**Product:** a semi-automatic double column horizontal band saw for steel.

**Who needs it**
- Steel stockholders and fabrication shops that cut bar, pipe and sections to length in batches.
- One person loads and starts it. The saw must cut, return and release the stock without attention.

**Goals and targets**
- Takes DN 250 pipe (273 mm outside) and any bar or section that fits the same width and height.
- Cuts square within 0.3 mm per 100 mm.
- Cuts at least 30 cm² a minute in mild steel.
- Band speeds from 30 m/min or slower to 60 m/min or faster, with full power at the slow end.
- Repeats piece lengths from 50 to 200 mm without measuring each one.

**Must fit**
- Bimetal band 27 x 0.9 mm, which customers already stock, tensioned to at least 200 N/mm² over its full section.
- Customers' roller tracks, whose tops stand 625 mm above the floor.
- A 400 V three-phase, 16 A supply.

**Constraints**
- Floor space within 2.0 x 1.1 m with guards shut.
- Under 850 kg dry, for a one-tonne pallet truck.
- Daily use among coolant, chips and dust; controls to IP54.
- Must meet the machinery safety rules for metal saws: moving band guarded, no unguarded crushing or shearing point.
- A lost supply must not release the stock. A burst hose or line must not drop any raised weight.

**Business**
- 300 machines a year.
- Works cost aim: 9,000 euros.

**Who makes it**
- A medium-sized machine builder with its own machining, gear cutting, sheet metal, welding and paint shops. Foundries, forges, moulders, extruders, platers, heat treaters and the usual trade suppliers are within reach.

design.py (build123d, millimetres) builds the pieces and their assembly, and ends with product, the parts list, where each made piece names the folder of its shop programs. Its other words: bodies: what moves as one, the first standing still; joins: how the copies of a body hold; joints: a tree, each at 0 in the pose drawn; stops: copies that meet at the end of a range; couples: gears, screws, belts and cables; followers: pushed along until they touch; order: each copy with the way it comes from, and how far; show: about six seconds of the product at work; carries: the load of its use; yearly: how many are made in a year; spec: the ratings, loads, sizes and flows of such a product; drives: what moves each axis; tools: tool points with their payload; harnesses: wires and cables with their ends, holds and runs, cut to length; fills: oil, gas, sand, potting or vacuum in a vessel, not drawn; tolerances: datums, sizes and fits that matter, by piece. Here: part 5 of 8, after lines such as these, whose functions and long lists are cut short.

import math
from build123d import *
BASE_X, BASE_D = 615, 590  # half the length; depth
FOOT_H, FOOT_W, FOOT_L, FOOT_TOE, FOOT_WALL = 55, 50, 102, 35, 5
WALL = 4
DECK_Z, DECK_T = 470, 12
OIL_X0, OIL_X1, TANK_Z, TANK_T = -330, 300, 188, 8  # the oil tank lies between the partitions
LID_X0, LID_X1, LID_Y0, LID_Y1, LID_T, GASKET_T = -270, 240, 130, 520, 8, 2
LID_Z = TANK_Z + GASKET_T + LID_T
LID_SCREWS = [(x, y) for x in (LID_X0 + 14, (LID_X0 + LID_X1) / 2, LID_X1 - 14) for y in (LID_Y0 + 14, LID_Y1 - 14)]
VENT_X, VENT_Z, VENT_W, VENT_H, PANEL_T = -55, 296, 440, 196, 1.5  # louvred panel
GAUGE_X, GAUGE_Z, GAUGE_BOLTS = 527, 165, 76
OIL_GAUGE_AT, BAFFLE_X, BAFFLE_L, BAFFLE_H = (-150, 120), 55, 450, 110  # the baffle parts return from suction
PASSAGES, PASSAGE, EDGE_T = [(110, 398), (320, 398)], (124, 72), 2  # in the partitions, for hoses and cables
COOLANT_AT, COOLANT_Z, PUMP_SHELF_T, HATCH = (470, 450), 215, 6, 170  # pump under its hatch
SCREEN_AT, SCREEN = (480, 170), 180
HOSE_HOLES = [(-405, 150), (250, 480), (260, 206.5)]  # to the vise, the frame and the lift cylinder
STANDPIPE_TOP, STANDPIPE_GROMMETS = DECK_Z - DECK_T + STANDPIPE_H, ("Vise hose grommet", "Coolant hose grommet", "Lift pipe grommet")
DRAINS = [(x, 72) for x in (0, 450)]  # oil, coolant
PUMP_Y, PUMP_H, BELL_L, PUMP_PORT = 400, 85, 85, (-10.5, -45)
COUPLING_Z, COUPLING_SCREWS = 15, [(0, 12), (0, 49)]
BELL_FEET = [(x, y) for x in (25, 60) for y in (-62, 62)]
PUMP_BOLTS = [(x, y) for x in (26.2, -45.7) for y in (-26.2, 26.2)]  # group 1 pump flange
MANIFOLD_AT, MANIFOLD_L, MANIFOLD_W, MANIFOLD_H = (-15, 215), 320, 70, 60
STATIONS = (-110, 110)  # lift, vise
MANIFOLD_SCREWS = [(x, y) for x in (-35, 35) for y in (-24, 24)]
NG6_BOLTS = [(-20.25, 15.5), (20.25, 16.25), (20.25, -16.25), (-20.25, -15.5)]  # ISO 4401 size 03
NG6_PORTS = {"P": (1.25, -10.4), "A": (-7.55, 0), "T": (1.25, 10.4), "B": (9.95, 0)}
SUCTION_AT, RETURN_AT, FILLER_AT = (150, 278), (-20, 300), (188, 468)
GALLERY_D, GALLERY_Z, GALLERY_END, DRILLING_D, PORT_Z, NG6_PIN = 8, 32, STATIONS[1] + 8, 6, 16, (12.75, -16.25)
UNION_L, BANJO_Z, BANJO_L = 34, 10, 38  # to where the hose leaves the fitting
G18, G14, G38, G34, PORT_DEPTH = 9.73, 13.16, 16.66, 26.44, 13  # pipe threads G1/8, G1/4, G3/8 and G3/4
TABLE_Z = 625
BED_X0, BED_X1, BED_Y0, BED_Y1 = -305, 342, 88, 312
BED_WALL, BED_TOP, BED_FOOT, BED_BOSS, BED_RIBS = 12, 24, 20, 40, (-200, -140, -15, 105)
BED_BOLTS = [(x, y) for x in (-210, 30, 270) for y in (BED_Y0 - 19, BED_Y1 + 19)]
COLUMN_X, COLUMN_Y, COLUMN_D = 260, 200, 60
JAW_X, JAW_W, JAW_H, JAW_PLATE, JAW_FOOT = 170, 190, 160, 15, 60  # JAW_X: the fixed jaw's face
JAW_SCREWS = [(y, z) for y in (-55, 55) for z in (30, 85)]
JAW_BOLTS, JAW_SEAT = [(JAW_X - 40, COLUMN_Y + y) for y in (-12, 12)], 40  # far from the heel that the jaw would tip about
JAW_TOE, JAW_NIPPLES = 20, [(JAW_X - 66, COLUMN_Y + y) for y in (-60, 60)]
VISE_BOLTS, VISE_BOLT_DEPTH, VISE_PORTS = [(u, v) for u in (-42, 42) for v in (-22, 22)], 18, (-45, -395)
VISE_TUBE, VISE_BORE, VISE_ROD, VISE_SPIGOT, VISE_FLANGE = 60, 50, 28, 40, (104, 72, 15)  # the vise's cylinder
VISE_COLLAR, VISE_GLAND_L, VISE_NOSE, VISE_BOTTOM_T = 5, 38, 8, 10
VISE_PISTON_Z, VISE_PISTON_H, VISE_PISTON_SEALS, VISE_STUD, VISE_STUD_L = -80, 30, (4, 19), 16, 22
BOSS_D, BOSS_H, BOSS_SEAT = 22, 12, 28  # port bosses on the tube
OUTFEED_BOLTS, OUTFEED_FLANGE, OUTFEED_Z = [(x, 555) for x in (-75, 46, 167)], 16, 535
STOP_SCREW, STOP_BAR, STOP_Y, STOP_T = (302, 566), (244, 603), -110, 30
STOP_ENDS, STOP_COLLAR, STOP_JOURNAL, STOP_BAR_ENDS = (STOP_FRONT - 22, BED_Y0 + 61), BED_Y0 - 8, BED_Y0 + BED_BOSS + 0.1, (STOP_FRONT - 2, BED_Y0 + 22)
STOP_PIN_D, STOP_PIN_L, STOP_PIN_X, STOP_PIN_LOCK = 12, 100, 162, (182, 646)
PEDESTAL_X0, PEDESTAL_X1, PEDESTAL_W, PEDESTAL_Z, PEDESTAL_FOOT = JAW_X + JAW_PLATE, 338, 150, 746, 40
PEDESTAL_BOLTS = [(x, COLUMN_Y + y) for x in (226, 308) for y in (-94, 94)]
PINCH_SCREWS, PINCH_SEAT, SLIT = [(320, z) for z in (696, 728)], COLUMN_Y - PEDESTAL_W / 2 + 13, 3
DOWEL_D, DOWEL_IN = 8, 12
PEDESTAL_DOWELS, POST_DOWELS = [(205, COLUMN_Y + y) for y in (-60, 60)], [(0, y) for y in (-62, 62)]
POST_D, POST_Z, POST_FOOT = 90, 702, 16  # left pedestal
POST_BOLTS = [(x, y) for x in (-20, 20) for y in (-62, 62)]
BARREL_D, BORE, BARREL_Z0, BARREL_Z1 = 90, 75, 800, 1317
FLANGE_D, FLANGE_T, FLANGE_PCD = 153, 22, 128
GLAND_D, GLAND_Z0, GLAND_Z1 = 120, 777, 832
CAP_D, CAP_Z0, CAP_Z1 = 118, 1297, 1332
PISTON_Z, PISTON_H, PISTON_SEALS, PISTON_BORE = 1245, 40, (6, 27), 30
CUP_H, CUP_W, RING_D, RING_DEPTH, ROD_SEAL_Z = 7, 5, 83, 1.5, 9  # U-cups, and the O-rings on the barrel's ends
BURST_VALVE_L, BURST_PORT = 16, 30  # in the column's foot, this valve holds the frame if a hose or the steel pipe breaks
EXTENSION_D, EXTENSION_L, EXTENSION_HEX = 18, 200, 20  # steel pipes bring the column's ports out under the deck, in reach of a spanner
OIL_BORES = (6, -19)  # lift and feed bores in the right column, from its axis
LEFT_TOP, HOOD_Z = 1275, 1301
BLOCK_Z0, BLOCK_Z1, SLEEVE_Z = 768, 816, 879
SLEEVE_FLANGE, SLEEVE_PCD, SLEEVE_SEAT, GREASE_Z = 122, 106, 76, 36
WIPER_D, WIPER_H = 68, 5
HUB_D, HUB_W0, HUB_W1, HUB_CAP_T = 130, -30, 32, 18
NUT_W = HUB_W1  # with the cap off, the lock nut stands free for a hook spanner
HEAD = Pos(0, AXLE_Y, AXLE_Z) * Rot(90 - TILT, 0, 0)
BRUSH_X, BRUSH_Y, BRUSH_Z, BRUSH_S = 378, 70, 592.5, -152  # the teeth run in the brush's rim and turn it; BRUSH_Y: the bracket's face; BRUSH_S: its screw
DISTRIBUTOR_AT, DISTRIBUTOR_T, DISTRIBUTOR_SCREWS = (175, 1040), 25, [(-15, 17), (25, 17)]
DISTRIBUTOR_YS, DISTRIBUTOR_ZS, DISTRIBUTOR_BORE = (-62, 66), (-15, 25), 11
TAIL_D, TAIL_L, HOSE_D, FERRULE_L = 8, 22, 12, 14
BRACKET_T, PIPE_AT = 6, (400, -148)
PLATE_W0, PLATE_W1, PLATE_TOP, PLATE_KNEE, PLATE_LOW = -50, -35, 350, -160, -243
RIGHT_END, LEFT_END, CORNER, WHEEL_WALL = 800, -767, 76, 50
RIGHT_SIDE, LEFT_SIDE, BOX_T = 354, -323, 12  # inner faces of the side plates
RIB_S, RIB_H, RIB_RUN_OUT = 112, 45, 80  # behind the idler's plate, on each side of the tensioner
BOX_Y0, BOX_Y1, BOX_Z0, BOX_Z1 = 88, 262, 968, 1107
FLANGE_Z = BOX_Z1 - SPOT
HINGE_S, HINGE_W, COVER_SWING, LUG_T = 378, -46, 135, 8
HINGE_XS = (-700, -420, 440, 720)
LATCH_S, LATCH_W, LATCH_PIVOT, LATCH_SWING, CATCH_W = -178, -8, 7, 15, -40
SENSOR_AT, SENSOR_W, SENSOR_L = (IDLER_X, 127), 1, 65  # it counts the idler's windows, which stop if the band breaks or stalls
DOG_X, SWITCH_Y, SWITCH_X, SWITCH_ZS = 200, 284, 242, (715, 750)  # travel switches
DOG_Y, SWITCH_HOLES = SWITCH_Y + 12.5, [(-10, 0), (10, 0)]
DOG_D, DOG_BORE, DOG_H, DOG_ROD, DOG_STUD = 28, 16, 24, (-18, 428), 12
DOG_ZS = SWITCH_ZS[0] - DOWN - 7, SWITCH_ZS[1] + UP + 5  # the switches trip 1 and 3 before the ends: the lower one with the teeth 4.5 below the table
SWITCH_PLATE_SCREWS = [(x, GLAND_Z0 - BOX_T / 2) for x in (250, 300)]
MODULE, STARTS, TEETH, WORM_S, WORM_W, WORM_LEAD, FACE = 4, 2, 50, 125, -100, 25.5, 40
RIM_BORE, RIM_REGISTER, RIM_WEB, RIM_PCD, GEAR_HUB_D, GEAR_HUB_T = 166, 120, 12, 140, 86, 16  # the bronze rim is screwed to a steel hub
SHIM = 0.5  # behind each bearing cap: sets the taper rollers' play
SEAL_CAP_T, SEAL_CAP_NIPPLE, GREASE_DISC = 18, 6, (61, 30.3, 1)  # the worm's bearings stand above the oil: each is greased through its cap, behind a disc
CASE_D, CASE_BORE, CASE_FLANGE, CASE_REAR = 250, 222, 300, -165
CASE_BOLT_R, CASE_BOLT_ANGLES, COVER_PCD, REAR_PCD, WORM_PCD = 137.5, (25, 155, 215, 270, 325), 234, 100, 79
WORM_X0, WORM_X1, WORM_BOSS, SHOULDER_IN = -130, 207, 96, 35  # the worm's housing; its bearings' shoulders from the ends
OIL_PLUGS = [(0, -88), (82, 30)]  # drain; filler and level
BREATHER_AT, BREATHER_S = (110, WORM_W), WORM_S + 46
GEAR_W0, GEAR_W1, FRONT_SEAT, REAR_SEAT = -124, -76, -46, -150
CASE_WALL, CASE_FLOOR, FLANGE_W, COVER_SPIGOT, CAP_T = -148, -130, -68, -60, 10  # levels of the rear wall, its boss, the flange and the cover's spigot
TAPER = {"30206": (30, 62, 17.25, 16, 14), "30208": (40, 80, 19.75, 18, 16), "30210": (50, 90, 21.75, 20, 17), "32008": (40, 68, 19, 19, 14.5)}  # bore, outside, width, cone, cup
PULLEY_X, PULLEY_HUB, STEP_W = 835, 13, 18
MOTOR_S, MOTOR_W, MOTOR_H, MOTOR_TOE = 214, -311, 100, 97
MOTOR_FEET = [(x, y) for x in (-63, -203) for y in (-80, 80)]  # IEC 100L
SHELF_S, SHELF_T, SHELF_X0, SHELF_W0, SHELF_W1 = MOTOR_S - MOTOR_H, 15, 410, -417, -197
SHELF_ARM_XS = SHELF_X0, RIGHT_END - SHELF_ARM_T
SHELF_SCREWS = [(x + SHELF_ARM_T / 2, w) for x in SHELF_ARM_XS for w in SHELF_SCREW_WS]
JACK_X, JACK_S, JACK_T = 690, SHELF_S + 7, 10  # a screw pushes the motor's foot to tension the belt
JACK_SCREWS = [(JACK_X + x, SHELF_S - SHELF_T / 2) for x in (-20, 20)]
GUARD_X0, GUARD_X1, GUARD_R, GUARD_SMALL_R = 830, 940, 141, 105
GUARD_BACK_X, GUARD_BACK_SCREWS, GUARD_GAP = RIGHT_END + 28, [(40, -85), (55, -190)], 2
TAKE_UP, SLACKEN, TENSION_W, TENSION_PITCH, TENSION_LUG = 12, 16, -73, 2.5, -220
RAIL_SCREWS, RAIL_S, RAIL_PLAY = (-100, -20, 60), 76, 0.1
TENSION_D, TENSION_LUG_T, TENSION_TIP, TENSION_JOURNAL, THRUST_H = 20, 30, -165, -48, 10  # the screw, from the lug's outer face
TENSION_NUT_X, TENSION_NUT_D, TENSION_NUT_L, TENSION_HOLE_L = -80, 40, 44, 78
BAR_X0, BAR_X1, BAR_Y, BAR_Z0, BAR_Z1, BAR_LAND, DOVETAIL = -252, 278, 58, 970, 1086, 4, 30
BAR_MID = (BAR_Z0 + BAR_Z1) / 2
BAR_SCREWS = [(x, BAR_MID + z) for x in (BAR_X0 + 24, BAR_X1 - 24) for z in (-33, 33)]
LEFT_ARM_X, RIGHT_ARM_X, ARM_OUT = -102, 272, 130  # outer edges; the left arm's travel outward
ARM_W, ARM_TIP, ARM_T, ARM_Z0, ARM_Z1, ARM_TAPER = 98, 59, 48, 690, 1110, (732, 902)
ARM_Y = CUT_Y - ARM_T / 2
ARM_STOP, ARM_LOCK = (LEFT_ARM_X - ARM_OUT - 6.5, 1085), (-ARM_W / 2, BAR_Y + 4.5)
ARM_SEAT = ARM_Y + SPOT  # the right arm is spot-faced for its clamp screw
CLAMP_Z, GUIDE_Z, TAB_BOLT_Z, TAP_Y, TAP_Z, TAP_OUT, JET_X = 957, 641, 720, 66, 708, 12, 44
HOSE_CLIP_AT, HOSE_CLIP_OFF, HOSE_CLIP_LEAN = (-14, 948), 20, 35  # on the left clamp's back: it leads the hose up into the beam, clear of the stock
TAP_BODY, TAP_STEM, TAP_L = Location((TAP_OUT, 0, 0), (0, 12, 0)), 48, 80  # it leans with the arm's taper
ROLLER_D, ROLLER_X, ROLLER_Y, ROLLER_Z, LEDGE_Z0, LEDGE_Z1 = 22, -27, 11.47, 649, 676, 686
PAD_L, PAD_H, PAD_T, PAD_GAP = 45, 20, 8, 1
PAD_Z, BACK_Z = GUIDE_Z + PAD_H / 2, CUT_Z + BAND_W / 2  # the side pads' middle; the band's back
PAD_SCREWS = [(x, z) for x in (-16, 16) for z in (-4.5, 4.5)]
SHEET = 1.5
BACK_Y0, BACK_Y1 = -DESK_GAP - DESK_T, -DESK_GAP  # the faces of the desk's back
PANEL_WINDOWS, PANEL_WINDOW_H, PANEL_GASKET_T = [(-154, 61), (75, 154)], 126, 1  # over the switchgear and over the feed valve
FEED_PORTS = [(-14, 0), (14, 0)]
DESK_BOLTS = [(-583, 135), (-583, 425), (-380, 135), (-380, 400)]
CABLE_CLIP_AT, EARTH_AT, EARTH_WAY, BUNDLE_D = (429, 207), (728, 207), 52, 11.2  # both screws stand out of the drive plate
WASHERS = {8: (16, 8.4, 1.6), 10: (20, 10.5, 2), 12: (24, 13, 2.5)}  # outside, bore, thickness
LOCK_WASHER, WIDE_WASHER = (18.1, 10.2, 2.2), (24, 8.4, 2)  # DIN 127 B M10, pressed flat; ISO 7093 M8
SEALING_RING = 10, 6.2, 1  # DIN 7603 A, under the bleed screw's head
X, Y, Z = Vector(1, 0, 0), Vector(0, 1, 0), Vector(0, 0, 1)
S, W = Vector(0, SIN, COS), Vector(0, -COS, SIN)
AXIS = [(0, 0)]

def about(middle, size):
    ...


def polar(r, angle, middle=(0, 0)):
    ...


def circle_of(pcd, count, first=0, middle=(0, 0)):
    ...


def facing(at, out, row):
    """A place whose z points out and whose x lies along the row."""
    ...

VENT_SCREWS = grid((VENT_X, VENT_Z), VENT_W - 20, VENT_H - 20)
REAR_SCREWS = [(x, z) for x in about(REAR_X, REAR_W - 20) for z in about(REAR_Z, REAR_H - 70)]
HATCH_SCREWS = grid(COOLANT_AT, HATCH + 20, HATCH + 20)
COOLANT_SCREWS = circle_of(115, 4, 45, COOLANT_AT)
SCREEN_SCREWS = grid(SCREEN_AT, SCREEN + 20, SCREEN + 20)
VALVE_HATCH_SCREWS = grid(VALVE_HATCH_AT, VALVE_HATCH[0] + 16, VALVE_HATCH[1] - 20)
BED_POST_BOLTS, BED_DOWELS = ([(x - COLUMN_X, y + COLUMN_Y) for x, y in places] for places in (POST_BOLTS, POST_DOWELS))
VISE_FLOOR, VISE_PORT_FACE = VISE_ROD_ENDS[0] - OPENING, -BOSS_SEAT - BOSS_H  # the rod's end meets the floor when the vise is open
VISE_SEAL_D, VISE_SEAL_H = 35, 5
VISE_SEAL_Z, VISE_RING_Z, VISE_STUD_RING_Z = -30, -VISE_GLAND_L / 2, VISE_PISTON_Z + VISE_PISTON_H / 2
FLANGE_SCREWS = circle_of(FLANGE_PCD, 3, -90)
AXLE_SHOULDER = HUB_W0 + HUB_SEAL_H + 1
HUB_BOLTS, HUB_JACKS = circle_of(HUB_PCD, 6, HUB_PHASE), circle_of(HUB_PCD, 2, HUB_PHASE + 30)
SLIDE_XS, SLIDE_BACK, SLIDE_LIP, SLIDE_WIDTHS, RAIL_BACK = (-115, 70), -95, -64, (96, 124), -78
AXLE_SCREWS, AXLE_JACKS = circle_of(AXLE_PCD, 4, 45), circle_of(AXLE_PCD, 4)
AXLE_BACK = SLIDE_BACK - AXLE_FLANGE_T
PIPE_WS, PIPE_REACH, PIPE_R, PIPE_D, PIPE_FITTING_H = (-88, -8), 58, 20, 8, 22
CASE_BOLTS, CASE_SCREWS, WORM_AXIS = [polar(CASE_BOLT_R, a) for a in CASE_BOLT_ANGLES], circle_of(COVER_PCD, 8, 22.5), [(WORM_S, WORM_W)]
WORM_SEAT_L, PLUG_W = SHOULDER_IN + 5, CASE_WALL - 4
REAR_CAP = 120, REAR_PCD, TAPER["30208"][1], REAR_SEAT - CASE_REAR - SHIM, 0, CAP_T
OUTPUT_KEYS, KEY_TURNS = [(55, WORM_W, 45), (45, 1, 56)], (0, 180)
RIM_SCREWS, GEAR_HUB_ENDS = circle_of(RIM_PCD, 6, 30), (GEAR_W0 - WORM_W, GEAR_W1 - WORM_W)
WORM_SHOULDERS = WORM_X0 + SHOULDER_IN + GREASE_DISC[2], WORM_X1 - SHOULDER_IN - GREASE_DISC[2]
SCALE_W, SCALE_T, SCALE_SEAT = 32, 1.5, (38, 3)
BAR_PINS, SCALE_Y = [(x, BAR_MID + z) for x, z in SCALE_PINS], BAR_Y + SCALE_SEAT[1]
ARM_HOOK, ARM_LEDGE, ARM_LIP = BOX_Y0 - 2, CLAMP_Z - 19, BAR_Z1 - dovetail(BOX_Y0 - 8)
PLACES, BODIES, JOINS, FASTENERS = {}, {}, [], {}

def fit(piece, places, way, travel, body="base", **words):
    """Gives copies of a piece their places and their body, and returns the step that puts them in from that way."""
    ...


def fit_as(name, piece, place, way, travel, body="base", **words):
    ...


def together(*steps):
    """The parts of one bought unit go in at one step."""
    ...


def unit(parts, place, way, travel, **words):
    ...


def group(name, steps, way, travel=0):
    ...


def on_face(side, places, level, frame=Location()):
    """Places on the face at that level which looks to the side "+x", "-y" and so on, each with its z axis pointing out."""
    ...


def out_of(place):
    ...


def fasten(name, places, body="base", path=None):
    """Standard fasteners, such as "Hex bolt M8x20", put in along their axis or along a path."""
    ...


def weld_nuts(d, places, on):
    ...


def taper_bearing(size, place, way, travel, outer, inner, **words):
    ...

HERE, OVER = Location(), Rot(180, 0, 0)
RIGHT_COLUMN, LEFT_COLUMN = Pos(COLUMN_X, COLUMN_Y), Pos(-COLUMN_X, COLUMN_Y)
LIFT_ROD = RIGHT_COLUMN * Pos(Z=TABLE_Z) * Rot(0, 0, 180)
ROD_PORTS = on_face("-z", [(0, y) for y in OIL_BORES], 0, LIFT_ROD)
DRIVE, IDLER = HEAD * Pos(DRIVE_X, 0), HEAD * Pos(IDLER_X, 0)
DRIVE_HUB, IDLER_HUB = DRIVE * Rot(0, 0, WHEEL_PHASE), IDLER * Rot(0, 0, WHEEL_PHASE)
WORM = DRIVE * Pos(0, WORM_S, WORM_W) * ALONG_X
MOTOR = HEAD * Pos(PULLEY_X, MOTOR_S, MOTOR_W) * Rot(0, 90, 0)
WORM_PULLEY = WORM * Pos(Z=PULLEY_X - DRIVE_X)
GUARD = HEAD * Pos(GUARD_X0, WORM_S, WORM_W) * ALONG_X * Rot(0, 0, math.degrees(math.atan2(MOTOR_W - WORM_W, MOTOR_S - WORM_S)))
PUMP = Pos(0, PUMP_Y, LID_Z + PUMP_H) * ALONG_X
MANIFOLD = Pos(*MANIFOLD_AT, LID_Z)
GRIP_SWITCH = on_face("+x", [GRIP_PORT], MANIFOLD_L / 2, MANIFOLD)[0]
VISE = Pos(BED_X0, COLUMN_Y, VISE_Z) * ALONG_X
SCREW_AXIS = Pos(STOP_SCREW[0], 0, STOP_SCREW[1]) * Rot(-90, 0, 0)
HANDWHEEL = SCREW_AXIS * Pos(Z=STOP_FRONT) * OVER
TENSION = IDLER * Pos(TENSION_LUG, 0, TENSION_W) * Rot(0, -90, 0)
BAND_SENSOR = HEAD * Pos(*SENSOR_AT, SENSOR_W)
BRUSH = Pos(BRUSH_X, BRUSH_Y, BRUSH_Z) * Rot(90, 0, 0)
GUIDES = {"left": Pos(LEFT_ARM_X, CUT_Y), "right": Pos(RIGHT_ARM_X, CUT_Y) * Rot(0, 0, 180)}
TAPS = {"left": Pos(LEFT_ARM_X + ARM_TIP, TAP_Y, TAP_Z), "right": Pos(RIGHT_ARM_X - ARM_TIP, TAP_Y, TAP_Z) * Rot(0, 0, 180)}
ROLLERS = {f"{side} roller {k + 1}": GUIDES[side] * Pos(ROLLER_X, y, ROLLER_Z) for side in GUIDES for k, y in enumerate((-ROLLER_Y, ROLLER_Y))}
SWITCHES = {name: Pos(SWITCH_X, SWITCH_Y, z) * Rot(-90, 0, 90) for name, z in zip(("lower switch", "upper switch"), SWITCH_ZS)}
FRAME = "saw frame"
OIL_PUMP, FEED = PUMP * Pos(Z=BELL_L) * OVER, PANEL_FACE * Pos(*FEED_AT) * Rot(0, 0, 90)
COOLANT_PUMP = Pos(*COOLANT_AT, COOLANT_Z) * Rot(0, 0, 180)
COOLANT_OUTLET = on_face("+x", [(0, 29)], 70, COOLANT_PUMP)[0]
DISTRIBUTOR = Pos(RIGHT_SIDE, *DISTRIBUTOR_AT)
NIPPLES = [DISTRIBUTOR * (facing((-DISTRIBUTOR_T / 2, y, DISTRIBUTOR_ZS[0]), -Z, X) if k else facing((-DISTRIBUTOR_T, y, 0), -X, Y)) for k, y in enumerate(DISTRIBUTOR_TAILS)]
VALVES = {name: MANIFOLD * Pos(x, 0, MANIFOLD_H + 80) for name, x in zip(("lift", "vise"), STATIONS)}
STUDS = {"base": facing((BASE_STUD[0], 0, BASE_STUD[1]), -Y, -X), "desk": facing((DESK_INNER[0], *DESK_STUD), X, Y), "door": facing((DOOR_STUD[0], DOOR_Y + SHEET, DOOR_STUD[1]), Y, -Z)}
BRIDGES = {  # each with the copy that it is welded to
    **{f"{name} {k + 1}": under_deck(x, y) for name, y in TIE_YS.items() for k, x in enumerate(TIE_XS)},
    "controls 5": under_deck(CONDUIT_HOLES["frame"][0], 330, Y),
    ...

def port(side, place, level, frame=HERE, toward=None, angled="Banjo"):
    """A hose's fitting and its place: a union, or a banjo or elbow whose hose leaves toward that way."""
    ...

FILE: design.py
PORTS = {
    "suction": port("+z", SUCTION_AT, LID_Z + 14, toward=X - Y / 4, angled="Suction banjo"), "return": port("+z", RETURN_AT, LID_Z + 14, toward=Y / 4 - X),
    "pump in": port("+y", PUMP_PORT, 28, OIL_PUMP, X, "Suction banjo"), "pump out": port("-y", PUMP_PORT, -28, OIL_PUMP, X),
    "P": port("+x", (NG6_PORTS["P"][1], GALLERY_Z), MANIFOLD_L / 2, MANIFOLD), "T": port("-x", (NG6_PORTS["T"][1], GALLERY_Z), -MANIFOLD_L / 2, MANIFOLD, Y),
    **{f"{axis} {name}": port(side, (x + NG6_PORTS[name][0], PORT_Z), way * MANIFOLD_W / 2, MANIFOLD, Z)
       for axis, x in zip(("lift", "vise"), STATIONS) for name, side, way in (("A", "-y", -1), ("B", "+y", 1))},
    "feed in": port("-z", FEED_PORTS[0], -40, FEED, X, "Elbow"), "feed out": port("-z", FEED_PORTS[1], -40, FEED, X, "Elbow"),
    "raise": port("-z", (0, OIL_BORES[0]), -EXTENSION_L, LIFT_ROD, -X - Y / 2), "lower": port("-z", (0, OIL_BORES[1]), -EXTENSION_L, LIFT_ROD, Y / 2 - X),
    "unclamp": port("-x", (0, VISE_PORTS[0]), VISE_PORT_FACE, VISE, -X - Z), "clamp": port("-x", (0, VISE_PORTS[1]), VISE_PORT_FACE, VISE, X)}


def bridges(on, body="base"):
    places = [place for place, copy in BRIDGES.values() if copy == on]
    return fit("Tie bridge", places, out_of(places[0]), 10, body, weld=on)


def fittings(*names):
    return [fit_as(name, *PORTS[name], out_of(PORTS[name][1]), 20) for name in names]


def ferrule(tail, tip, body="base"):
    """On the copy that a coolant hose is pushed over."""
    return fit_as(tail, "Hose ferrule", tip, out_of(tip), 16, body, crimp=tail)


def base_steps():
    feet = [Pos(x, y) * Rot(0, 0, turn) for x in about(0, 2 * BASE_X - FOOT_W) for y, turn in ((0, 0), (BASE_D, 180))]
    return [
        fit("Base floor", HERE, Z, 10),
        fit("Partition", [Pos(OIL_X0 - WALL, 0), Pos(OIL_X1, 0)], Z, 20, weld="Base floor-1"),
        fit("Base front", HERE, -Y, 20, weld="Base floor-1"),
        fit("Base rear", HERE, Y, 20, weld="Base floor-1"),
        fit("Baffle", HERE, Z, 480, weld="Base floor-1"),
        fit("Tank top", HERE, Z, 350, weld="Partition-1"),
        fit("Pump shelf", HERE, Z, 350, weld="Partition-2"),
        weld_nuts(6, on_face("+y", VENT_SCREWS, WALL), "Base front-1"),
        weld_nuts(8, on_face("+y", DESK_BOLTS, WALL), "Base front-1"),
        weld_nuts(6, on_face("-y", REAR_SCREWS, BASE_D - WALL), "Base rear-1"),
        fit("Base left end", HERE, -X, 20, weld="Base front-1"),
        fit("Base right end", HERE, X, 20, weld="Base front-1"),
        *group("deck", [fit("Deck", HERE, Z, 10, weld="Base rear-1"), bridges("Deck-1")], Z, 80),
        fit("Earth stud", STUDS["base"], -Y, 20, weld="Base front-1"),
        fit("Standpipe", on_face("+z", HOSE_HOLES, DECK_Z - DECK_T), Z, 80, weld="Deck-1"),
        fit("Tray lip", HERE, -Y, 100, weld="Base front-1"),
        fit("Tray cheek", HERE, -X, 20, weld="Tray lip-1"),
        fit("Foot", feet, -Z, 20, weld="Base floor-1"),
        *[fit(STANDPIPE_GROMMETS[k], Pos(*at, STANDPIPE_TOP), Z, 30, press=f"Standpipe-{k + 1}") for k, at in enumerate(HOSE_HOLES)],
        fit("Plug", on_face("+y", DRAINS, BASE_D), Y, 20),
        unit({"Level gauge": "base", "Level glass": "base"}, on_face("-y", [(GAUGE_X, GAUGE_Z)], 0), -Y, 30),
        unit({"Level gauge": "base", "Level glass": "base"}, on_face("+y", [OIL_GAUGE_AT], BASE_D), Y, 30),
        *[fit("Edge strip", Pos(x, *at), [X * way, Y * 560], 0) for x, way in ((OIL_X0 - WALL, 70), (OIL_X1, -70)) for at in PASSAGES],
        fit("Coolant pump", COOLANT_PUMP, Z, 440),
        fasten("Hex bolt M6x16", on_face("+z", COOLANT_SCREWS, COOLANT_Z + 10)),
        *group("hose tail", [fit("Hose tail", COOLANT_OUTLET, -X, 10), ferrule("Hose tail-1", COOLANT_OUTLET * Pos(Z=UNION_L))], [X * -20, Z * 160, X * 100, Z * 150]),
        fit("Hatch gasket", Pos(*COOLANT_AT, DECK_Z), Z, 60),
        fit("Pump hatch", Pos(*COOLANT_AT, DECK_Z + GASKET_T), Z, 60),
        fasten("Button screw M6x12", on_face("+z", HATCH_SCREWS, DECK_Z + GASKET_T + PANEL_T)),
        fit("Chip screen", Pos(*SCREEN_AT, DECK_Z), Z, 60),
        fasten("Button screw M6x12", on_face("+z", SCREEN_SCREWS, DECK_Z + PANEL_T))]


def power_unit_steps():
    coupling, stations = PUMP * Pos(Z=COUPLING_Z), [MANIFOLD * Pos(x, 0, MANIFOLD_H) for x in STATIONS]
    pump_set = [
        unit({"Pump motor": "base", "Pump motor shaft": "pump rotor"}, PUMP, -X, 10),
        fit("Coupling", coupling, X, 40, "pump rotor"),
        fasten("Set screw M6x10", on_face("+y", COUPLING_SCREWS[:1], 19.5, coupling), "pump rotor"),
        fit("Bell housing", PUMP, X, 90),
        *[fasten("Hex bolt M6x20", on_face("+z", [polar(50 * side, a) for a in (-45, 45)], 10, PUMP), path=[X * 22, Y * 80 * side]) for side in (-1, 1)],
        unit({"Oil pump shaft": "pump rotor", "Oil pump": "base"}, OIL_PUMP, X, 40),
        fasten("Socket screw M6x25", on_face("-z", PUMP_BOLTS, -14, OIL_PUMP)),
        fasten("Set screw M6x10", on_face("+y", COUPLING_SCREWS[1:], 15, coupling), "pump rotor", [Z * 50]),
        *fittings("pump in", "pump out")]
    on_lid = [
        fit("Tank lid", Pos(Z=LID_Z - LID_T), Z, 10),
        *group("pump set", pump_set, Z, 30),
        fasten("Socket screw M8x20", on_face("+z", [(x, PUMP_Y + y) for x, y in BELL_FEET], LID_Z + 10)),
        *group("manifold", [fit("Manifold", MANIFOLD, Z, 30), fit("Pressure switch", GRIP_SWITCH, X, 20), *fittings("P", "T", "lift A", "lift B", "vise A", "vise B")], Z, 30),
        fasten("Socket screw M8x70", on_face("+z", MANIFOLD_SCREWS, MANIFOLD_H, MANIFOLD)),
        fit("Pressure gauge", MANIFOLD * Pos(0, NG6_PORTS["P"][1], MANIFOLD_H), Z, 30),
        fit("Relief valve", stations[0], Z, 30),
        fit("Reducing valve", stations[1], Z, 30),
        fit("Counterbalance valve", stations[0] * Pos(Z=40), Z, 50),
        fit("Pilot check", stations[1] * Pos(Z=40), Z, 50),
        fit("Solenoid valve", list(VALVES.values()), Z, 30),
        fit("Valve bolt", [place for at in stations for place in on_face("+z", NG6_BOLTS, 126, at)], Z, 140)]
    return [
        fit("Lid gasket", Pos(Z=TANK_Z), [Z * 30, Y * 500], 0),
        *group("power unit", on_lid, [Z * 16, Y * 500]),
        fasten("Hex bolt M8x20", on_face("+z", LID_SCREWS[2:3], LID_Z), path=[Z * 45, Y * -200]),
        fasten("Hex bolt M8x20", on_face("+z", LID_SCREWS[:2] + LID_SCREWS[3:], LID_Z), path=[Z * 45, Y * 500]),
        *[step for port, piece, (x, y) in (("return", "Strainer", RETURN_AT), ("suction", "Suction strainer", SUCTION_AT))
          for step in group(port, [fit(piece, Pos(x, y, LID_Z), Z, 10), *fittings(port)], [Z * 140, X * (210 - x), Y * 340])],
        fit("Filler", Pos(*FILLER_AT, LID_Z), [Z * 30, Y * 170], 0)]


def vise_cylinder_steps():
    piston = VISE * Pos(Z=VISE_PISTON_Z)
    rod = [
        fit("Vise rod", VISE, X, 10, "jaw"),
        fit("Vise piston ring", VISE * Pos(Z=VISE_STUD_RING_Z), -X, 45, "jaw"),
        fit("Vise piston", piston, -X, 60, "jaw"),
        fit("Vise piston seal", piston * Pos(Z=VISE_PISTON_SEALS[1]), -X, 60, "jaw"),
        fit("Vise piston seal", piston * Pos(Z=VISE_PISTON_SEALS[0] + CUP_H) * OVER, -X, 60, "jaw"),
        fasten("Locking nut M16", [piston * OVER], "jaw")]
    gland = [
        fit("Vise gland", VISE, X, 10),
        fit("Vise rod seal", VISE * Pos(Z=VISE_SEAL_Z + VISE_SEAL_H) * OVER, -X, 20),
        fit("Vise wiper", VISE * Pos(Z=VISE_NOSE - WIPER_H), X, 10, press="Vise gland-1"),
        fit("Vise gland ring", VISE * Pos(Z=VISE_RING_Z), -X, 30)]
    return [
        fit("Vise barrel", VISE, X, 10),
        fit("Vise bottom", VISE, -X, 20, weld="Vise barrel-1"),
        fit("Port boss", on_face("-x", [(0, z) for z in VISE_PORTS], -BOSS_SEAT, VISE), -Y, 20, weld="Vise barrel-1"),
        fit("Vise flange", VISE, X, 20, weld="Vise barrel-1"),
        *group("vise rod", rod, X, 120),
        *group("vise gland", gland, X, 410)]


def bed_steps():
    fixed, moving = Pos(JAW_X, COLUMN_Y, TABLE_Z), Pos(JAW_X, COLUMN_Y, TABLE_Z) * Rot(0, 0, 180)
    foot, hatch = TABLE_Z + PEDESTAL_FOOT, BACK_Y1 + PANEL_GASKET_T
    dogs = [Pos(DOG_X, DOG_Y, z) * Rot(0, 0, -90) for z in DOG_ZS]
    through_vent = [Z * -110, Y * -110, X * -200, Y * -180]
    jaw = [
        fit("Moving jaw", HERE, Z, 10, "jaw"),
        fit("Grease nipple", on_face("+z", JAW_NIPPLES, TABLE_Z + JAW_TOE), Z, 150, "jaw"),
        fit("Jaw plate", moving, X, 20, "jaw"),
        fasten("Socket screw M8x20", on_face("-x", JAW_SCREWS, 8.5, moving), "jaw")]
    pedestal = [
        fit("Right pedestal", HERE, Z, 10),
        fit("Jaw plate", fixed, -X, 20),
        fasten("Socket screw M8x20", on_face("-x", JAW_SCREWS, 8.5, fixed)),
        fit("Right column", LIFT_ROD, Z, 170, clamp="Right pedestal-1"),
        fasten("Socket screw M12x90", on_face("-y", PINCH_SCREWS, PINCH_SEAT)),
        fit("Burst valve", ROD_PORTS[0] * Pos(Z=-PORT_DEPTH - BURST_VALVE_L), -Z, 40),
        fit("Port extension", ROD_PORTS, -Z, 20)]
    bed = [
        fit("Bed", HERE, Z, 10),
        fit("Vise slide", HERE, [Z * -170], 0, "jaw"),
        *group("jaw", jaw, Z, 20),
        fasten("Socket screw M12x60", on_face("+z", JAW_BOLTS, TABLE_Z + JAW_SEAT), "jaw"),
        *group("vise cylinder", vise_cylinder_steps(), -X, 370),
        fasten("Socket screw M10x30", on_face("-z", VISE_BOLTS, -VISE_FLANGE[2], VISE)),
        *fittings("unclamp", "clamp"),
        fit("Stop screw", SCREW_AXIS, -Y, 110, "stop screw"),
        fasten("Washer M12", [SCREW_AXIS * Pos(Z=STOP_JOURNAL)], "stop screw", [Y * 25, Z * -110]),
        fasten("Locking nut M12", [SCREW_AXIS * Pos(Z=STOP_JOURNAL + WASHERS[12][2])], "stop screw", [Y * 25, Z * -110])]
    return [
        *group("bed", bed, Z, 80),
        fasten("Socket screw M12x35", on_face("+z", BED_BOLTS, DECK_Z + BED_FOOT)),
        fit("Front table", HERE, -Y, 30),
        fasten("Socket screw M12x35", on_face("-y", OUTFEED_BOLTS, BED_Y0 - 16)),
        fit("Stop bar", on_face("+y", [STOP_BAR], 0), -Y, 30),
        fit("Length stop", Pos(0, STOP_Y), -Y, 170, "length stop"),
        fit("Stop pin", on_face("+x", [(STOP_Y + STOP_T / 2, STOP_PIN_LOCK[1])], STOP_PIN_X), -X, 110, "length stop"),
        fasten("Set screw M6x10", on_face("-y", [STOP_PIN_LOCK], STOP_Y + (STOP_T - STOP_PIN_D) / 2 - 10), "length stop"),
        fit("Handwheel", HANDWHEEL, -Y, 30, "stop screw"),
        fasten("Set screw M6x10", on_face("+x", [(0, 6)], 15, HANDWHEEL), "stop screw"),
        fit("Dowel", on_face("+z", PEDESTAL_DOWELS, TABLE_Z - DOWEL_IN), Z, 20, press="Bed-1"),
        *group("right pedestal", pedestal, Z, 170 + EXTENSION_L),
        fasten("Socket screw M12x60", on_face("+z", PEDESTAL_BOLTS, foot)),
        *[fit_as(name, *PORTS[name], through_vent, 0) for name in ("lower", "raise")],
        fit("Left pedestal", LEFT_COLUMN * Pos(Z=TABLE_Z), Z, 20),
        fasten("Socket screw M12x35", on_face("+z", POST_BOLTS, TABLE_Z + POST_FOOT, LEFT_COLUMN)),
        fit("Left column", LEFT_COLUMN * Pos(Z=TABLE_Z), Z, 90, press="Left pedestal-1"),
        fit("Dog rod", Pos(DOG_X, DOG_Y, foot), Z, 130),
        fit("Valve gasket", on_face("-y", AXIS, hatch), [Y * 10, Z * 200], 0),
        fit("Valve hatch", Pos(0, hatch), [Y * 10, Z * 200], 0),
        fasten("Button screw M4x8", on_face("+y", VALVE_HATCH_SCREWS, hatch + SHEET), path=[Y * 20, Z * 200]),
        fit("Dog", dogs[0], Z, 430),
        fasten("Set screw M6x6", on_face("-x", AXIS, -DOG_D / 2, dogs[0]))], [
        fit("Dog", dogs[1], Z, 80),
        fasten("Set screw M6x6", on_face("-x", AXIS, -DOG_D / 2, dogs[1]))]


def frame_steps():
    wall = PLATE_W1 + WHEEL_WALL / 2
    barrel = [
        fit("Barrel", RIGHT_COLUMN * Pos(Z=BARREL_Z0), Z, 10, FRAME),
        fit("Barrel flange", RIGHT_COLUMN * Pos(Z=FLANGE_Z), Z, 230, FRAME, weld="Barrel-1"),
        fit("Guide sleeve", RIGHT_COLUMN * Pos(Z=BARREL_Z0), -Z, 140, FRAME, press="Barrel-1")]
    gland = [
        fit("Gland", RIGHT_COLUMN * Pos(Z=GLAND_Z0), Z, 10, FRAME),
        fit("Wiper", RIGHT_COLUMN * Pos(Z=GLAND_Z0 + WIPER_H) * OVER, -Z, 10, FRAME, press="Gland-1"),
        fit("Rod seal", RIGHT_COLUMN * Pos(Z=GLAND_Z0 + ROD_SEAL_Z), Z, 50, FRAME),
        fit("Barrel ring", RIGHT_COLUMN * Pos(Z=BARREL_Z0 - RING_DEPTH / 2), Z, 50, FRAME)]
    sleeve = [
        fit("Left sleeve", LEFT_COLUMN * Pos(Z=BLOCK_Z1), Z, 10, FRAME),
        fit("Wiper", LEFT_COLUMN * Pos(Z=SLEEVE_Z - WIPER_H), Z, 10, FRAME, press="Left sleeve-1"),
        fit("Wiper", LEFT_COLUMN * Pos(Z=BLOCK_Z0 + WIPER_H) * OVER, -Z, 10, FRAME, press="Left sleeve-1")]
    distributor = [
        fit("Distributor", DISTRIBUTOR, -X, 10, FRAME),
        fit("Plug", on_face("+y", [(-DISTRIBUTOR_T / 2, 0)], DISTRIBUTOR_YS[1], DISTRIBUTOR), Y, 20, FRAME),
        *[step for k, at in enumerate(NIPPLES) for step in (fit("Hose nipple", at, out_of(at), 20, FRAME), ferrule(f"Hose nipple-{k + 1}", at * Pos(Z=TAIL_L), FRAME))]]
    weldment = [
        fit("Frame tube", HEAD, W, 10, FRAME),
        fit("Band shield", HEAD, -S, 20, FRAME, weld="Frame tube-1"),
        fit("Drive plate", HEAD, -W, 20, FRAME, weld="Frame tube-1"),
        fit("Idler plate", HEAD, -W, 20, FRAME, weld="Frame tube-1"),
        fit("Idler rib", [HEAD * Pos(0, s) for s in (-RIB_S, RIB_S)], -W, 20, FRAME, weld="Idler plate-1"),
        fit("Wheel wall", HEAD * Pos(RIGHT_END, 0, wall), W, 100, FRAME, weld="Drive plate-1"),
        fit("Wheel wall", HEAD * Pos(LEFT_END, 0, wall) * Rot(0, 180, 0), W, 100, FRAME, weld="Idler plate-1"),
        fit("Right side plate", Pos(RIGHT_SIDE, 0), W, 100, FRAME, weld="Drive plate-1"),
        fit("Left side plate", Pos(LEFT_SIDE - BOX_T, 0), W, 100, FRAME, weld="Idler plate-1"),
        fit("Gland seat", HERE, -X, 20, FRAME, weld="Right side plate-1"),
        fit("Sleeve block", HERE, X, 20, FRAME, weld="Left side plate-1"),
        fit("Beam front", HERE, -Y, 30, FRAME, weld="Right side plate-1"),
        fit("Beam rear", HERE, Z, 160, FRAME, weld="Right side plate-1"),
        bridges("Beam rear-1", FRAME),
        fit("Beam top", HERE, Z, 40, FRAME, weld="Beam front-1"),
        fit("Column hood", LEFT_COLUMN * Pos(Z=BOX_Z1), Z, 30, FRAME, weld="Beam top-1"),
        fit("Hood lid", LEFT_COLUMN * Pos(Z=HOOD_Z - WALL), Z, 20, FRAME, weld="Column hood-1"),
        fit("Shelf arm", [HEAD * Pos(x, 0) for x in SHELF_ARM_XS], -W, 20, FRAME, weld="Drive plate-1"),
        fit("Tension lug", IDLER, -W, 20, FRAME, weld="Idler plate-1"),
        *[fit("Hinge bracket", HEAD * Pos(x, HINGE_S, HINGE_W), -W, 30, FRAME, weld="Drive plate-1" if x > 0 else "Idler plate-1") for x in HINGE_XS],
        fit("Right latch catch", HEAD * Pos(RIGHT_END, LATCH_S, CATCH_W), X, 40, FRAME, weld="Drive plate-1"),
        fit("Left latch catch", HEAD * Pos(LEFT_END, LATCH_S, CATCH_W) * Rot(0, 180, 0), -X, 40, FRAME, weld="Idler plate-1"),
        *[bridges(on, FRAME) for on in ("Idler plate-1", "Frame tube-1", "Drive plate-1", "Shelf arm-1", "Right side plate-1")],
        fit_as("switch clip", "Cable clip", HEAD * facing((*CABLE_CLIP_AT, PLATE_W0), -Z, -X), -W, 20, FRAME),
        fasten("Socket screw M6x20", on_face("-z", [CABLE_CLIP_AT], PLATE_W0 - 2, HEAD), FRAME),
        *group("distributor", distributor, [X * -30, Z * -160, Y * -220]),
        fasten("Socket screw M5x30", on_face("-x", DISTRIBUTOR_SCREWS, -DISTRIBUTOR_T, DISTRIBUTOR), FRAME, [X * -60, Z * -160, Y * -220]),
        *group("left sleeve", sleeve, [Z * 55, Y * -220]),
        fit("Sleeve screw", on_face("+z", circle_of(SLEEVE_PCD, 4, 45), BLOCK_Z1, LEFT_COLUMN), [Z * 80, Y * -220], 0, FRAME),
        fit("Grease nipple", on_face("-y", [(0, BLOCK_Z1 + GREASE_Z)], -POST_D / 2, LEFT_COLUMN), -Y, 20, FRAME),
        *group("gland", gland, [Z * 15, Y * -220]),
        *group("barrel", barrel, Z, 330),
        fasten("Socket screw M10x35", on_face("+z", FLANGE_SCREWS, FLANGE_Z + FLANGE_T, RIGHT_COLUMN), FRAME)]
    piston = [
        fit("Piston", RIGHT_COLUMN * Pos(Z=PISTON_Z), Z, 10),
        fit("Piston ring", RIGHT_COLUMN * Pos(Z=PISTON_Z + PISTON_H / 2), Z, 30),
        fit("Piston seal", RIGHT_COLUMN * Pos(Z=PISTON_Z + PISTON_SEALS[0] + 7) * OVER, -Z, 20),
        fit("Piston seal", RIGHT_COLUMN * Pos(Z=PISTON_Z + PISTON_SEALS[1]), Z, 20)]
    cap = [
        fit("Barrel cap", RIGHT_COLUMN * Pos(Z=CAP_Z0), Z, 10, FRAME),
        fit("Barrel ring", RIGHT_COLUMN * Pos(Z=BARREL_Z1 + RING_DEPTH / 2), -Z, 30, FRAME),
        fit("Sealing ring", RIGHT_COLUMN * Pos(Z=CAP_Z1), Z, 10, FRAME),
        fit("Bleed screw", RIGHT_COLUMN * Pos(Z=CAP_Z1 + SEALING_RING[2]), Z, 16, FRAME)]
    return [
        *group("saw frame", weldment, Z, 730),
        *group("piston", piston, Z, 80),
        fit("Piston nut", RIGHT_COLUMN * Pos(Z=PISTON_Z + PISTON_H), Z, 40),
        *group("barrel cap", cap, Z, 30),
        fit("Switch plate", HERE, Y, 40, FRAME),
        fasten("Button screw M6x12", on_face("+y", SWITCH_PLATE_SCREWS, SWITCH_Y), FRAME),
        *[unit({"Limit switch": FRAME, "Switch plunger": name}, at, Y, 40) for name, at in SWITCHES.items()],
        fasten("Socket screw M4x35", [place for at in SWITCHES.values() for place in on_face("+z", SWITCH_HOLES, 30, at)], FRAME)]


def hub_steps(hub, body):
    return [
        fit("Lock nut", hub * Pos(Z=NUT_W), W, 20, body if hub is DRIVE_HUB else "tension slide"),
        fit("Hub cap", hub * Pos(Z=HUB_W1), W, 20, body),
        fit("Lock washer", on_face("+z", HUB_BOLTS, HUB_W1 + HUB_CAP_T, hub), W, 20, body),
        fasten("Hex bolt M10x40", on_face("+z", HUB_BOLTS, HUB_W1 + HUB_CAP_T + LOCK_WASHER[2], hub), body),
        fit("Grease nipple", hub * Pos(Z=HUB_W1 + HUB_CAP_T), W, 20, body)]

def drive_steps():
    seat = SHOULDER_IN - TAPER["30206"][2]
    blind, sealed, rear = WORM * Pos(Z=WORM_X0) * OVER, WORM * Pos(Z=WORM_X1), DRIVE * Pos(Z=CASE_REAR) * OVER
    feet = [(PULLEY_X + x, MOTOR_W + w) for x, w in MOTOR_FEET]

    def keys(piece, w):
        return [fit(piece, at, Plane(at).x_dir, 20, "drive wheel") for at in (DRIVE_HUB * Location((0, 0, w), (0, 0, turn)) for turn in KEY_TURNS)]

    def with_ring(piece, place, ring, end, way, travel):
        return group(piece.lower(), [fit(piece, place, way, 10, FRAME), fit(ring, place * Pos(Z=end + 4), -way, 10, FRAME)], way, travel)

    output = [
        fit("Output shaft", DRIVE_HUB, W, 10, "drive wheel"),
        *keys("Gear key", OUTPUT_KEYS[0][1]),
        fit("Worm wheel hub", DRIVE_HUB * Pos(Z=WORM_W), W, 180, "drive wheel"),
        fit("Worm wheel", DRIVE_HUB * Pos(Z=WORM_W), W, 180, "drive wheel"),
        fasten("Socket screw M10x25", on_face("+z", RIM_SCREWS, WORM_W + RIM_WEB / 2, DRIVE_HUB), "drive wheel"),
        fit("Gear spacer", DRIVE_HUB * Pos(Z=GEAR_W1), W, 130, "drive wheel")]
    gearbox = [
        fit("Gear case", DRIVE, W, 10, FRAME),
        *group("output shaft", output, W, 120),
        taper_bearing("30210", DRIVE * Pos(Z=FRONT_SEAT) * OVER, W, 120, FRAME, "drive wheel"),
        *with_ring("Gear cover", DRIVE, "Cover ring", COVER_SPIGOT, W, 120),
        fasten("Socket screw M6x20", on_face("+z", CASE_SCREWS, PLATE_W1 - 6.5, DRIVE), FRAME),
        fit("Output seal", DRIVE * Pos(Z=PLATE_W1) * OVER, W, 90, FRAME, press="Gear cover-1"),
        taper_bearing("30208", DRIVE * Pos(Z=REAR_SEAT), -W, 50, FRAME, "drive wheel"),
        fit("Output shim", DRIVE * Pos(Z=REAR_SEAT - SHIM), -W, 30, FRAME),
        *with_ring("Rear cap", rear, "Rear cap ring", -REAR_CAP[3], -W, 30),
        fasten("Socket screw M8x20", on_face("+z", circle_of(REAR_PCD, 4, 45), 10, rear), FRAME),
        fit("Worm", WORM, X, 340, "worm", lead=WORM_LEAD, at=WORM.position),
        fit("Grease disc", WORM * Pos(Z=WORM_SHOULDERS[0]) * OVER, -X, 50, "worm"),
        fit("Grease disc", WORM * Pos(Z=WORM_SHOULDERS[1]), X, 160, "worm"),
        taper_bearing("30206", WORM * Pos(Z=WORM_X0 + seat), -X, 50, FRAME, "worm"),
        taper_bearing("30206", WORM * Pos(Z=WORM_X1 - seat) * OVER, X, 160, FRAME, "worm"),
        fit("Worm shim", blind * Pos(Z=-seat), -X, 30, FRAME),
        *with_ring("Worm cap", blind, "Worm cap ring", SHIM - seat, -X, 30),
        fasten("Socket screw M8x20", on_face("+z", circle_of(WORM_PCD, 4, 45), CAP_T, blind), FRAME),
        fit("Worm shim", sealed * Pos(Z=-seat), X, 140, FRAME),
        *with_ring("Worm seal cap", sealed, "Worm cap ring", SHIM - seat, X, 140),
        fasten("Socket screw M8x30", on_face("+z", circle_of(WORM_PCD, 4, 45), SEAL_CAP_T, sealed), FRAME),
        fit("Worm seal", sealed * Pos(Z=SEAL_CAP_T) * OVER, X, 120, FRAME, press="Worm seal cap-1"),
        fit("Grease nipple", blind * Pos(Z=CAP_T), -X, 20, FRAME),
        fit("Grease nipple", on_face("+x", [(0, SEAL_CAP_NIPPLE)], WORM_BOSS / 2, sealed), S, 20, FRAME),
        fit("Pulley key", WORM_PULLEY * Pos(Z=30), S, 20, "worm"),
        *keys("Wheel key", OUTPUT_KEYS[1][1]),
        fit("Breather", on_face("+y", [BREATHER_AT], BREATHER_S, DRIVE), S, 20, FRAME),
        fit("Plug", on_face("-z", OIL_PLUGS, PLUG_W, DRIVE), -W, 20, FRAME)]
    return [
        *group("gearbox", gearbox, [W * -16, S * 40, W * -80, S * 500]),
        fasten("Hex bolt M12x30", on_face("+z", [polar(CASE_BOLT_R, a) for a in CASE_BOLT_ANGLES], PLATE_W1, DRIVE), FRAME),
        fit("Drive wheel", DRIVE_HUB, W, 90, "drive wheel"),
        *hub_steps(DRIVE_HUB, "drive wheel"),
        fit("Motor shelf", HEAD, S, 20, FRAME),
        fasten("Socket screw M8x20", on_face("+y", SHELF_SCREWS, SHELF_S - 8.5, HEAD), FRAME),
        unit({"Saw motor": FRAME, "Saw motor shaft": "motor rotor"}, MOTOR, S, 30),
        fasten("Washer M10", on_face("-y", feet, SHELF_S - SHELF_T, HEAD), FRAME),
        fasten("Hex bolt M10x45", on_face("-y", feet, SHELF_S - SHELF_T - 2, HEAD), FRAME),
        fasten("Locking nut M10", on_face("+y", feet, SHELF_S + 13, HEAD), FRAME),
        *group("belt jack", [
            fit("Jack plate", HEAD, W, 10, FRAME),
            fasten("Nut M8", [HEAD * Pos(JACK_X, JACK_S, SHELF_W1 + JACK_T)], FRAME),
            fasten("Hex bolt M8x40", [HEAD * Pos(JACK_X, JACK_S, MOTOR_W + MOTOR_TOE + 40)], FRAME)], [W * 4, S * 300]),
        fasten("Hex bolt M6x20", on_face("+z", JACK_SCREWS, SHELF_W1 + JACK_T, HEAD), FRAME, [W * 22, S * 300]),
        *group("guard back", [
            fit("Guard back", HEAD, X, 10, FRAME),
            fit("Guard spacer", on_face("+x", GUARD_BACK_SCREWS, RIGHT_END, HEAD), -X, 20, FRAME)], X, 90),
        fasten("Socket screw M8x45", on_face("+x", GUARD_BACK_SCREWS, GUARD_BACK_X + SHEET, HEAD), FRAME),
        fit("Worm pulley", WORM_PULLEY, X, 70, "worm"),
        fasten("Set screw M8x12", on_face("+y", [(0, PULLEY_HUB / 2)], 26, WORM_PULLEY), "worm"),
        fit("Motor pulley", MOTOR, X, 70, "motor rotor"),
        fasten("Set screw M8x12", on_face("+y", [(0, PULLEY_HUB / 2)], 26, MOTOR), "motor rotor"),
        {"put": fit("V-belt", GUARD * Pos(Z=PULLEY_X - GUARD_X0 + PULLEY_HUB + 1.5 * STEP_W), X, 0, FRAME)["put"], "in_place": "wound"}]  # an endless belt, laid in with the motor slid up


def idler_steps():
    width, collar = TAPER["32008"][2], TENSION * Pos(Z=-TENSION_LUG_T - 14.2)
    rails = [IDLER * Pos(RAIL_SCREWS[1], RAIL_S), IDLER * Pos(RAIL_SCREWS[1], -RAIL_S) * Rot(0, 0, 180)]
    slide = [
        fit("Tension slide", IDLER, W, 10, "tension slide"),
        fit("Tension nut", IDLER * Pos(TENSION_NUT_X, 0, TENSION_W), -W, 60, "tension slide"),
        fit("Idler axle", IDLER, -W, 150, "tension slide"),
        fasten("Socket screw M10x30", on_face("-z", AXLE_SCREWS, AXLE_BACK, IDLER), "tension slide"),
        fasten("Set screw M10x20", on_face("-z", AXLE_JACKS, SLIDE_BACK - 20, IDLER), "tension slide")]
    wheel = [
        fit("Idler wheel", IDLER_HUB, W, 10, "idler wheel"),
        taper_bearing("32008", IDLER * Pos(Z=AXLE_SHOULDER + width) * OVER, -W, 40, "idler wheel", "tension slide", press="Idler wheel-1"),
        taper_bearing("32008", IDLER * Pos(Z=NUT_W - width), W, 40, "idler wheel", "tension slide", press="Idler wheel-1"),
        fit("Hub seal", IDLER * Pos(Z=HUB_W0), -W, 20, "idler wheel", press="Idler wheel-1")]
    return [
        *group("tension slide", slide, -W, 100),
        fit("Tension rail", rails, -W, 60, FRAME),
        fasten("Socket screw M10x40", on_face("-z", [(x, s) for x in RAIL_SCREWS for s in (-RAIL_S, RAIL_S)], RAIL_BACK, IDLER), FRAME),
        together(fit("Thrust washer", TENSION, -X, 20, FRAME), fit("Thrust race", TENSION * Pos(Z=THRUST_H / 2), -X, 20, "tension screw")),
        fit("Shaft collar", collar, -W, 60, "tension screw"),
        fit("Tension screw", TENSION, -X, 190, "tension screw"),
        fasten("Set screw M6x10", on_face("-x", [(0, 7)], -TENSION_D / 2 - 10, collar), "tension screw"),
        fit("Band sensor", BAND_SENSOR, -W, 110, FRAME),
        fit("Sensor nut", on_face("-z", [SENSOR_AT], PLATE_W1, HEAD), W, 60, FRAME),
        *group("idler wheel", wheel, W, 90),
        *hub_steps(IDLER_HUB, "idler wheel")]


def guide_steps(side, x, body):
    at, middle = GUIDES[side], (GUIDES[side] * Pos(ARM_W / 2, 0)).position.X
    pads = [at * Pos(ARM_TIP / 2, 0, PAD_Z) * Rot(0, 0, turn) for turn in (0, 180)]
    rollers = {name: place for name, place in ROLLERS.items() if name.startswith(side)}
    screw = on_face("-y", [(middle, CLAMP_Z)], ARM_Y if side == "left" else ARM_SEAT)
    head = [fit("Guide head", at, Z, 10, body), fit("Back pad", at * Pos(ARM_TIP / 2, 0, BACK_Z), -Z, 40, body), fit("Side pad", pads, -Z, 30, body)]
    for pad in pads:
        head += [fasten("Socket screw M4x16", on_face("+y", PAD_SCREWS, ARM_T / 2 - 4.5, pad), body), fasten("Set screw M6x12", on_face("+y", AXIS, PAD_GAP / 2 + PAD_T + 12, pad), body)]
    head += [
        fit("Spacer", [place * Pos(Z=7) for place in rollers.values()], -Z, 40, body),
        *[unit({"Roller race": body, "Roller": name}, place, -Z, 20) for name, place in rollers.items()],
        fasten("Hex bolt M8x50", [place * OVER for place in rollers.values()], body),
        fasten("Washer M8", [place * Pos(Z=LEDGE_Z1 - ROLLER_Z) for place in rollers.values()], body),
        fasten("Nut M8", [place * Pos(Z=LEDGE_Z1 - ROLLER_Z + WASHERS[8][2]) for place in rollers.values()], body)]
    arm = [
        fit(f"{side.title()} arm", Pos(x, 0), Z, 10, body),
        together(fit("Tap", TAPS[side], Plane(at).x_dir, 50, body), fit("Tap handle", TAPS[side] * TAP_BODY, Plane(at).x_dir, 50, f"{side} tap")),
        ferrule(f"Tap-{len(PLACES['Tap'])}", TAPS[side] * TAP_BODY * Pos(Z=TAP_L), body),
        *group(f"{side} guide head", head, -Z, 60),
        fasten("Washer M10", on_face("-x", [(0, TAB_BOLT_Z)], -10, at), body),
        fasten("Hex bolt M10x25", on_face("-x", [(0, TAB_BOLT_Z)], -12, at), body),
        fit("Arm clamp", Pos(middle, 0), Y, 40, body),
        fit("Clamp knob", screw, -Y, 60, body) if side == "left" else fasten("Socket screw M12x50", screw, body)]
    return group(f"{side} guide", arm, [X * (BAR_X1 + ARM_W / 2 + 2 - middle), Y * -70, Z * 500])


def band_steps():
    post = facing((LEFT_ARM_X + ARM_W / 2 + HOSE_CLIP_AT[0], ARM_HOOK, HOSE_CLIP_AT[1]), Y, Z) * Rot(0, 0, -HOSE_CLIP_LEAN)
    return [
        fasten("Socket screw M8x12", on_face("-y", [ARM_STOP], BOX_Y0), FRAME),
        fit("Guide bar", HERE, -Y, 20, FRAME),
        fasten("Socket screw M10x30", on_face("-y", BAR_SCREWS, BAR_Y + 10.5), FRAME),
        fit("Scale", on_face("-y", [(0, BAR_MID)], SCALE_Y), -Y, 20, FRAME),
        fit("Grooved pin", on_face("-y", BAR_PINS, SCALE_Y - SCALE_T), -Y, 20, FRAME, press="Guide bar-1"),
        *guide_steps("left", LEFT_ARM_X, "left arm"),
        *guide_steps("right", RIGHT_ARM_X, FRAME),
        fit("Clip spacer", post, [Y * 5, Z * -100, X * 120, Y * -200], 0, "left arm"),
        fit_as("hose clip", "Hose clip", post * Pos(Z=HOSE_CLIP_OFF), [Y * 5, Z * -100, X * 120, Y * -200], 0, "left arm"),
        fasten("Socket screw M6x30", [post * Pos(Z=HOSE_CLIP_OFF + 2)], "left arm", [Y * 32, Z * -100, X * 120, Y * -200]),
        fasten("Set screw M8x20", on_face("+z", [ARM_LOCK], BAR_Z1 + 20, Pos(RIGHT_ARM_X, 0)), FRAME),
        fit("Pipe fitting", on_face("-z", [PIPE_AT], PLATE_W0, HEAD), -W, 20, FRAME),
        fit("Brush pipe", HEAD * Pos(*PIPE_AT), W, 110, FRAME, crimp="Pipe fitting-1"),  # the fitting's nut closes an olive on it
        ferrule("Brush pipe-1", HEAD * Pos(*PIPE_AT, PIPE_WS[0]) * OVER, FRAME),
        *group("brush", [
            fit("Brush bracket", Pos(BRUSH_X, 0), Z, 10, FRAME),
            fit("Spacer", BRUSH, -Y, 20, FRAME),
            unit({"Brush hub": "brush", "Brush": "brush"}, BRUSH * Pos(Z=0.2), -Y, 30),
            fasten("Washer M8", [BRUSH * Pos(Z=20)], FRAME),
            fasten("Hex bolt M8x40", [BRUSH * Pos(Z=21.6)], FRAME),
            fasten("Locking nut M8", [BRUSH * Pos(Z=-BRACKET_T) * OVER], FRAME)], W, 120),
        fit("Wide washer", HEAD * Pos(BRUSH_X, BRUSH_S, PLATE_W1 + BRACKET_T), W, 20, FRAME),
        fasten("Socket screw M8x20", on_face("+z", [(BRUSH_X, BRUSH_S)], PLATE_W1 + BRACKET_T + WIDE_WASHER[2], HEAD), FRAME),
        {"put": fit("Band", HEAD, W, 0, FRAME)["put"], "in_place": "wound"},  # a welded loop, laid on with the tensioner slack
        fit("Dowel", on_face("+z", BED_DOWELS, TABLE_Z - DOWEL_IN), [Z * 110, X * 150, Y * 450], 0, press="Bed-1")]  # the left pedestal is set, reamed and dowelled with the band taut and square to the jaw
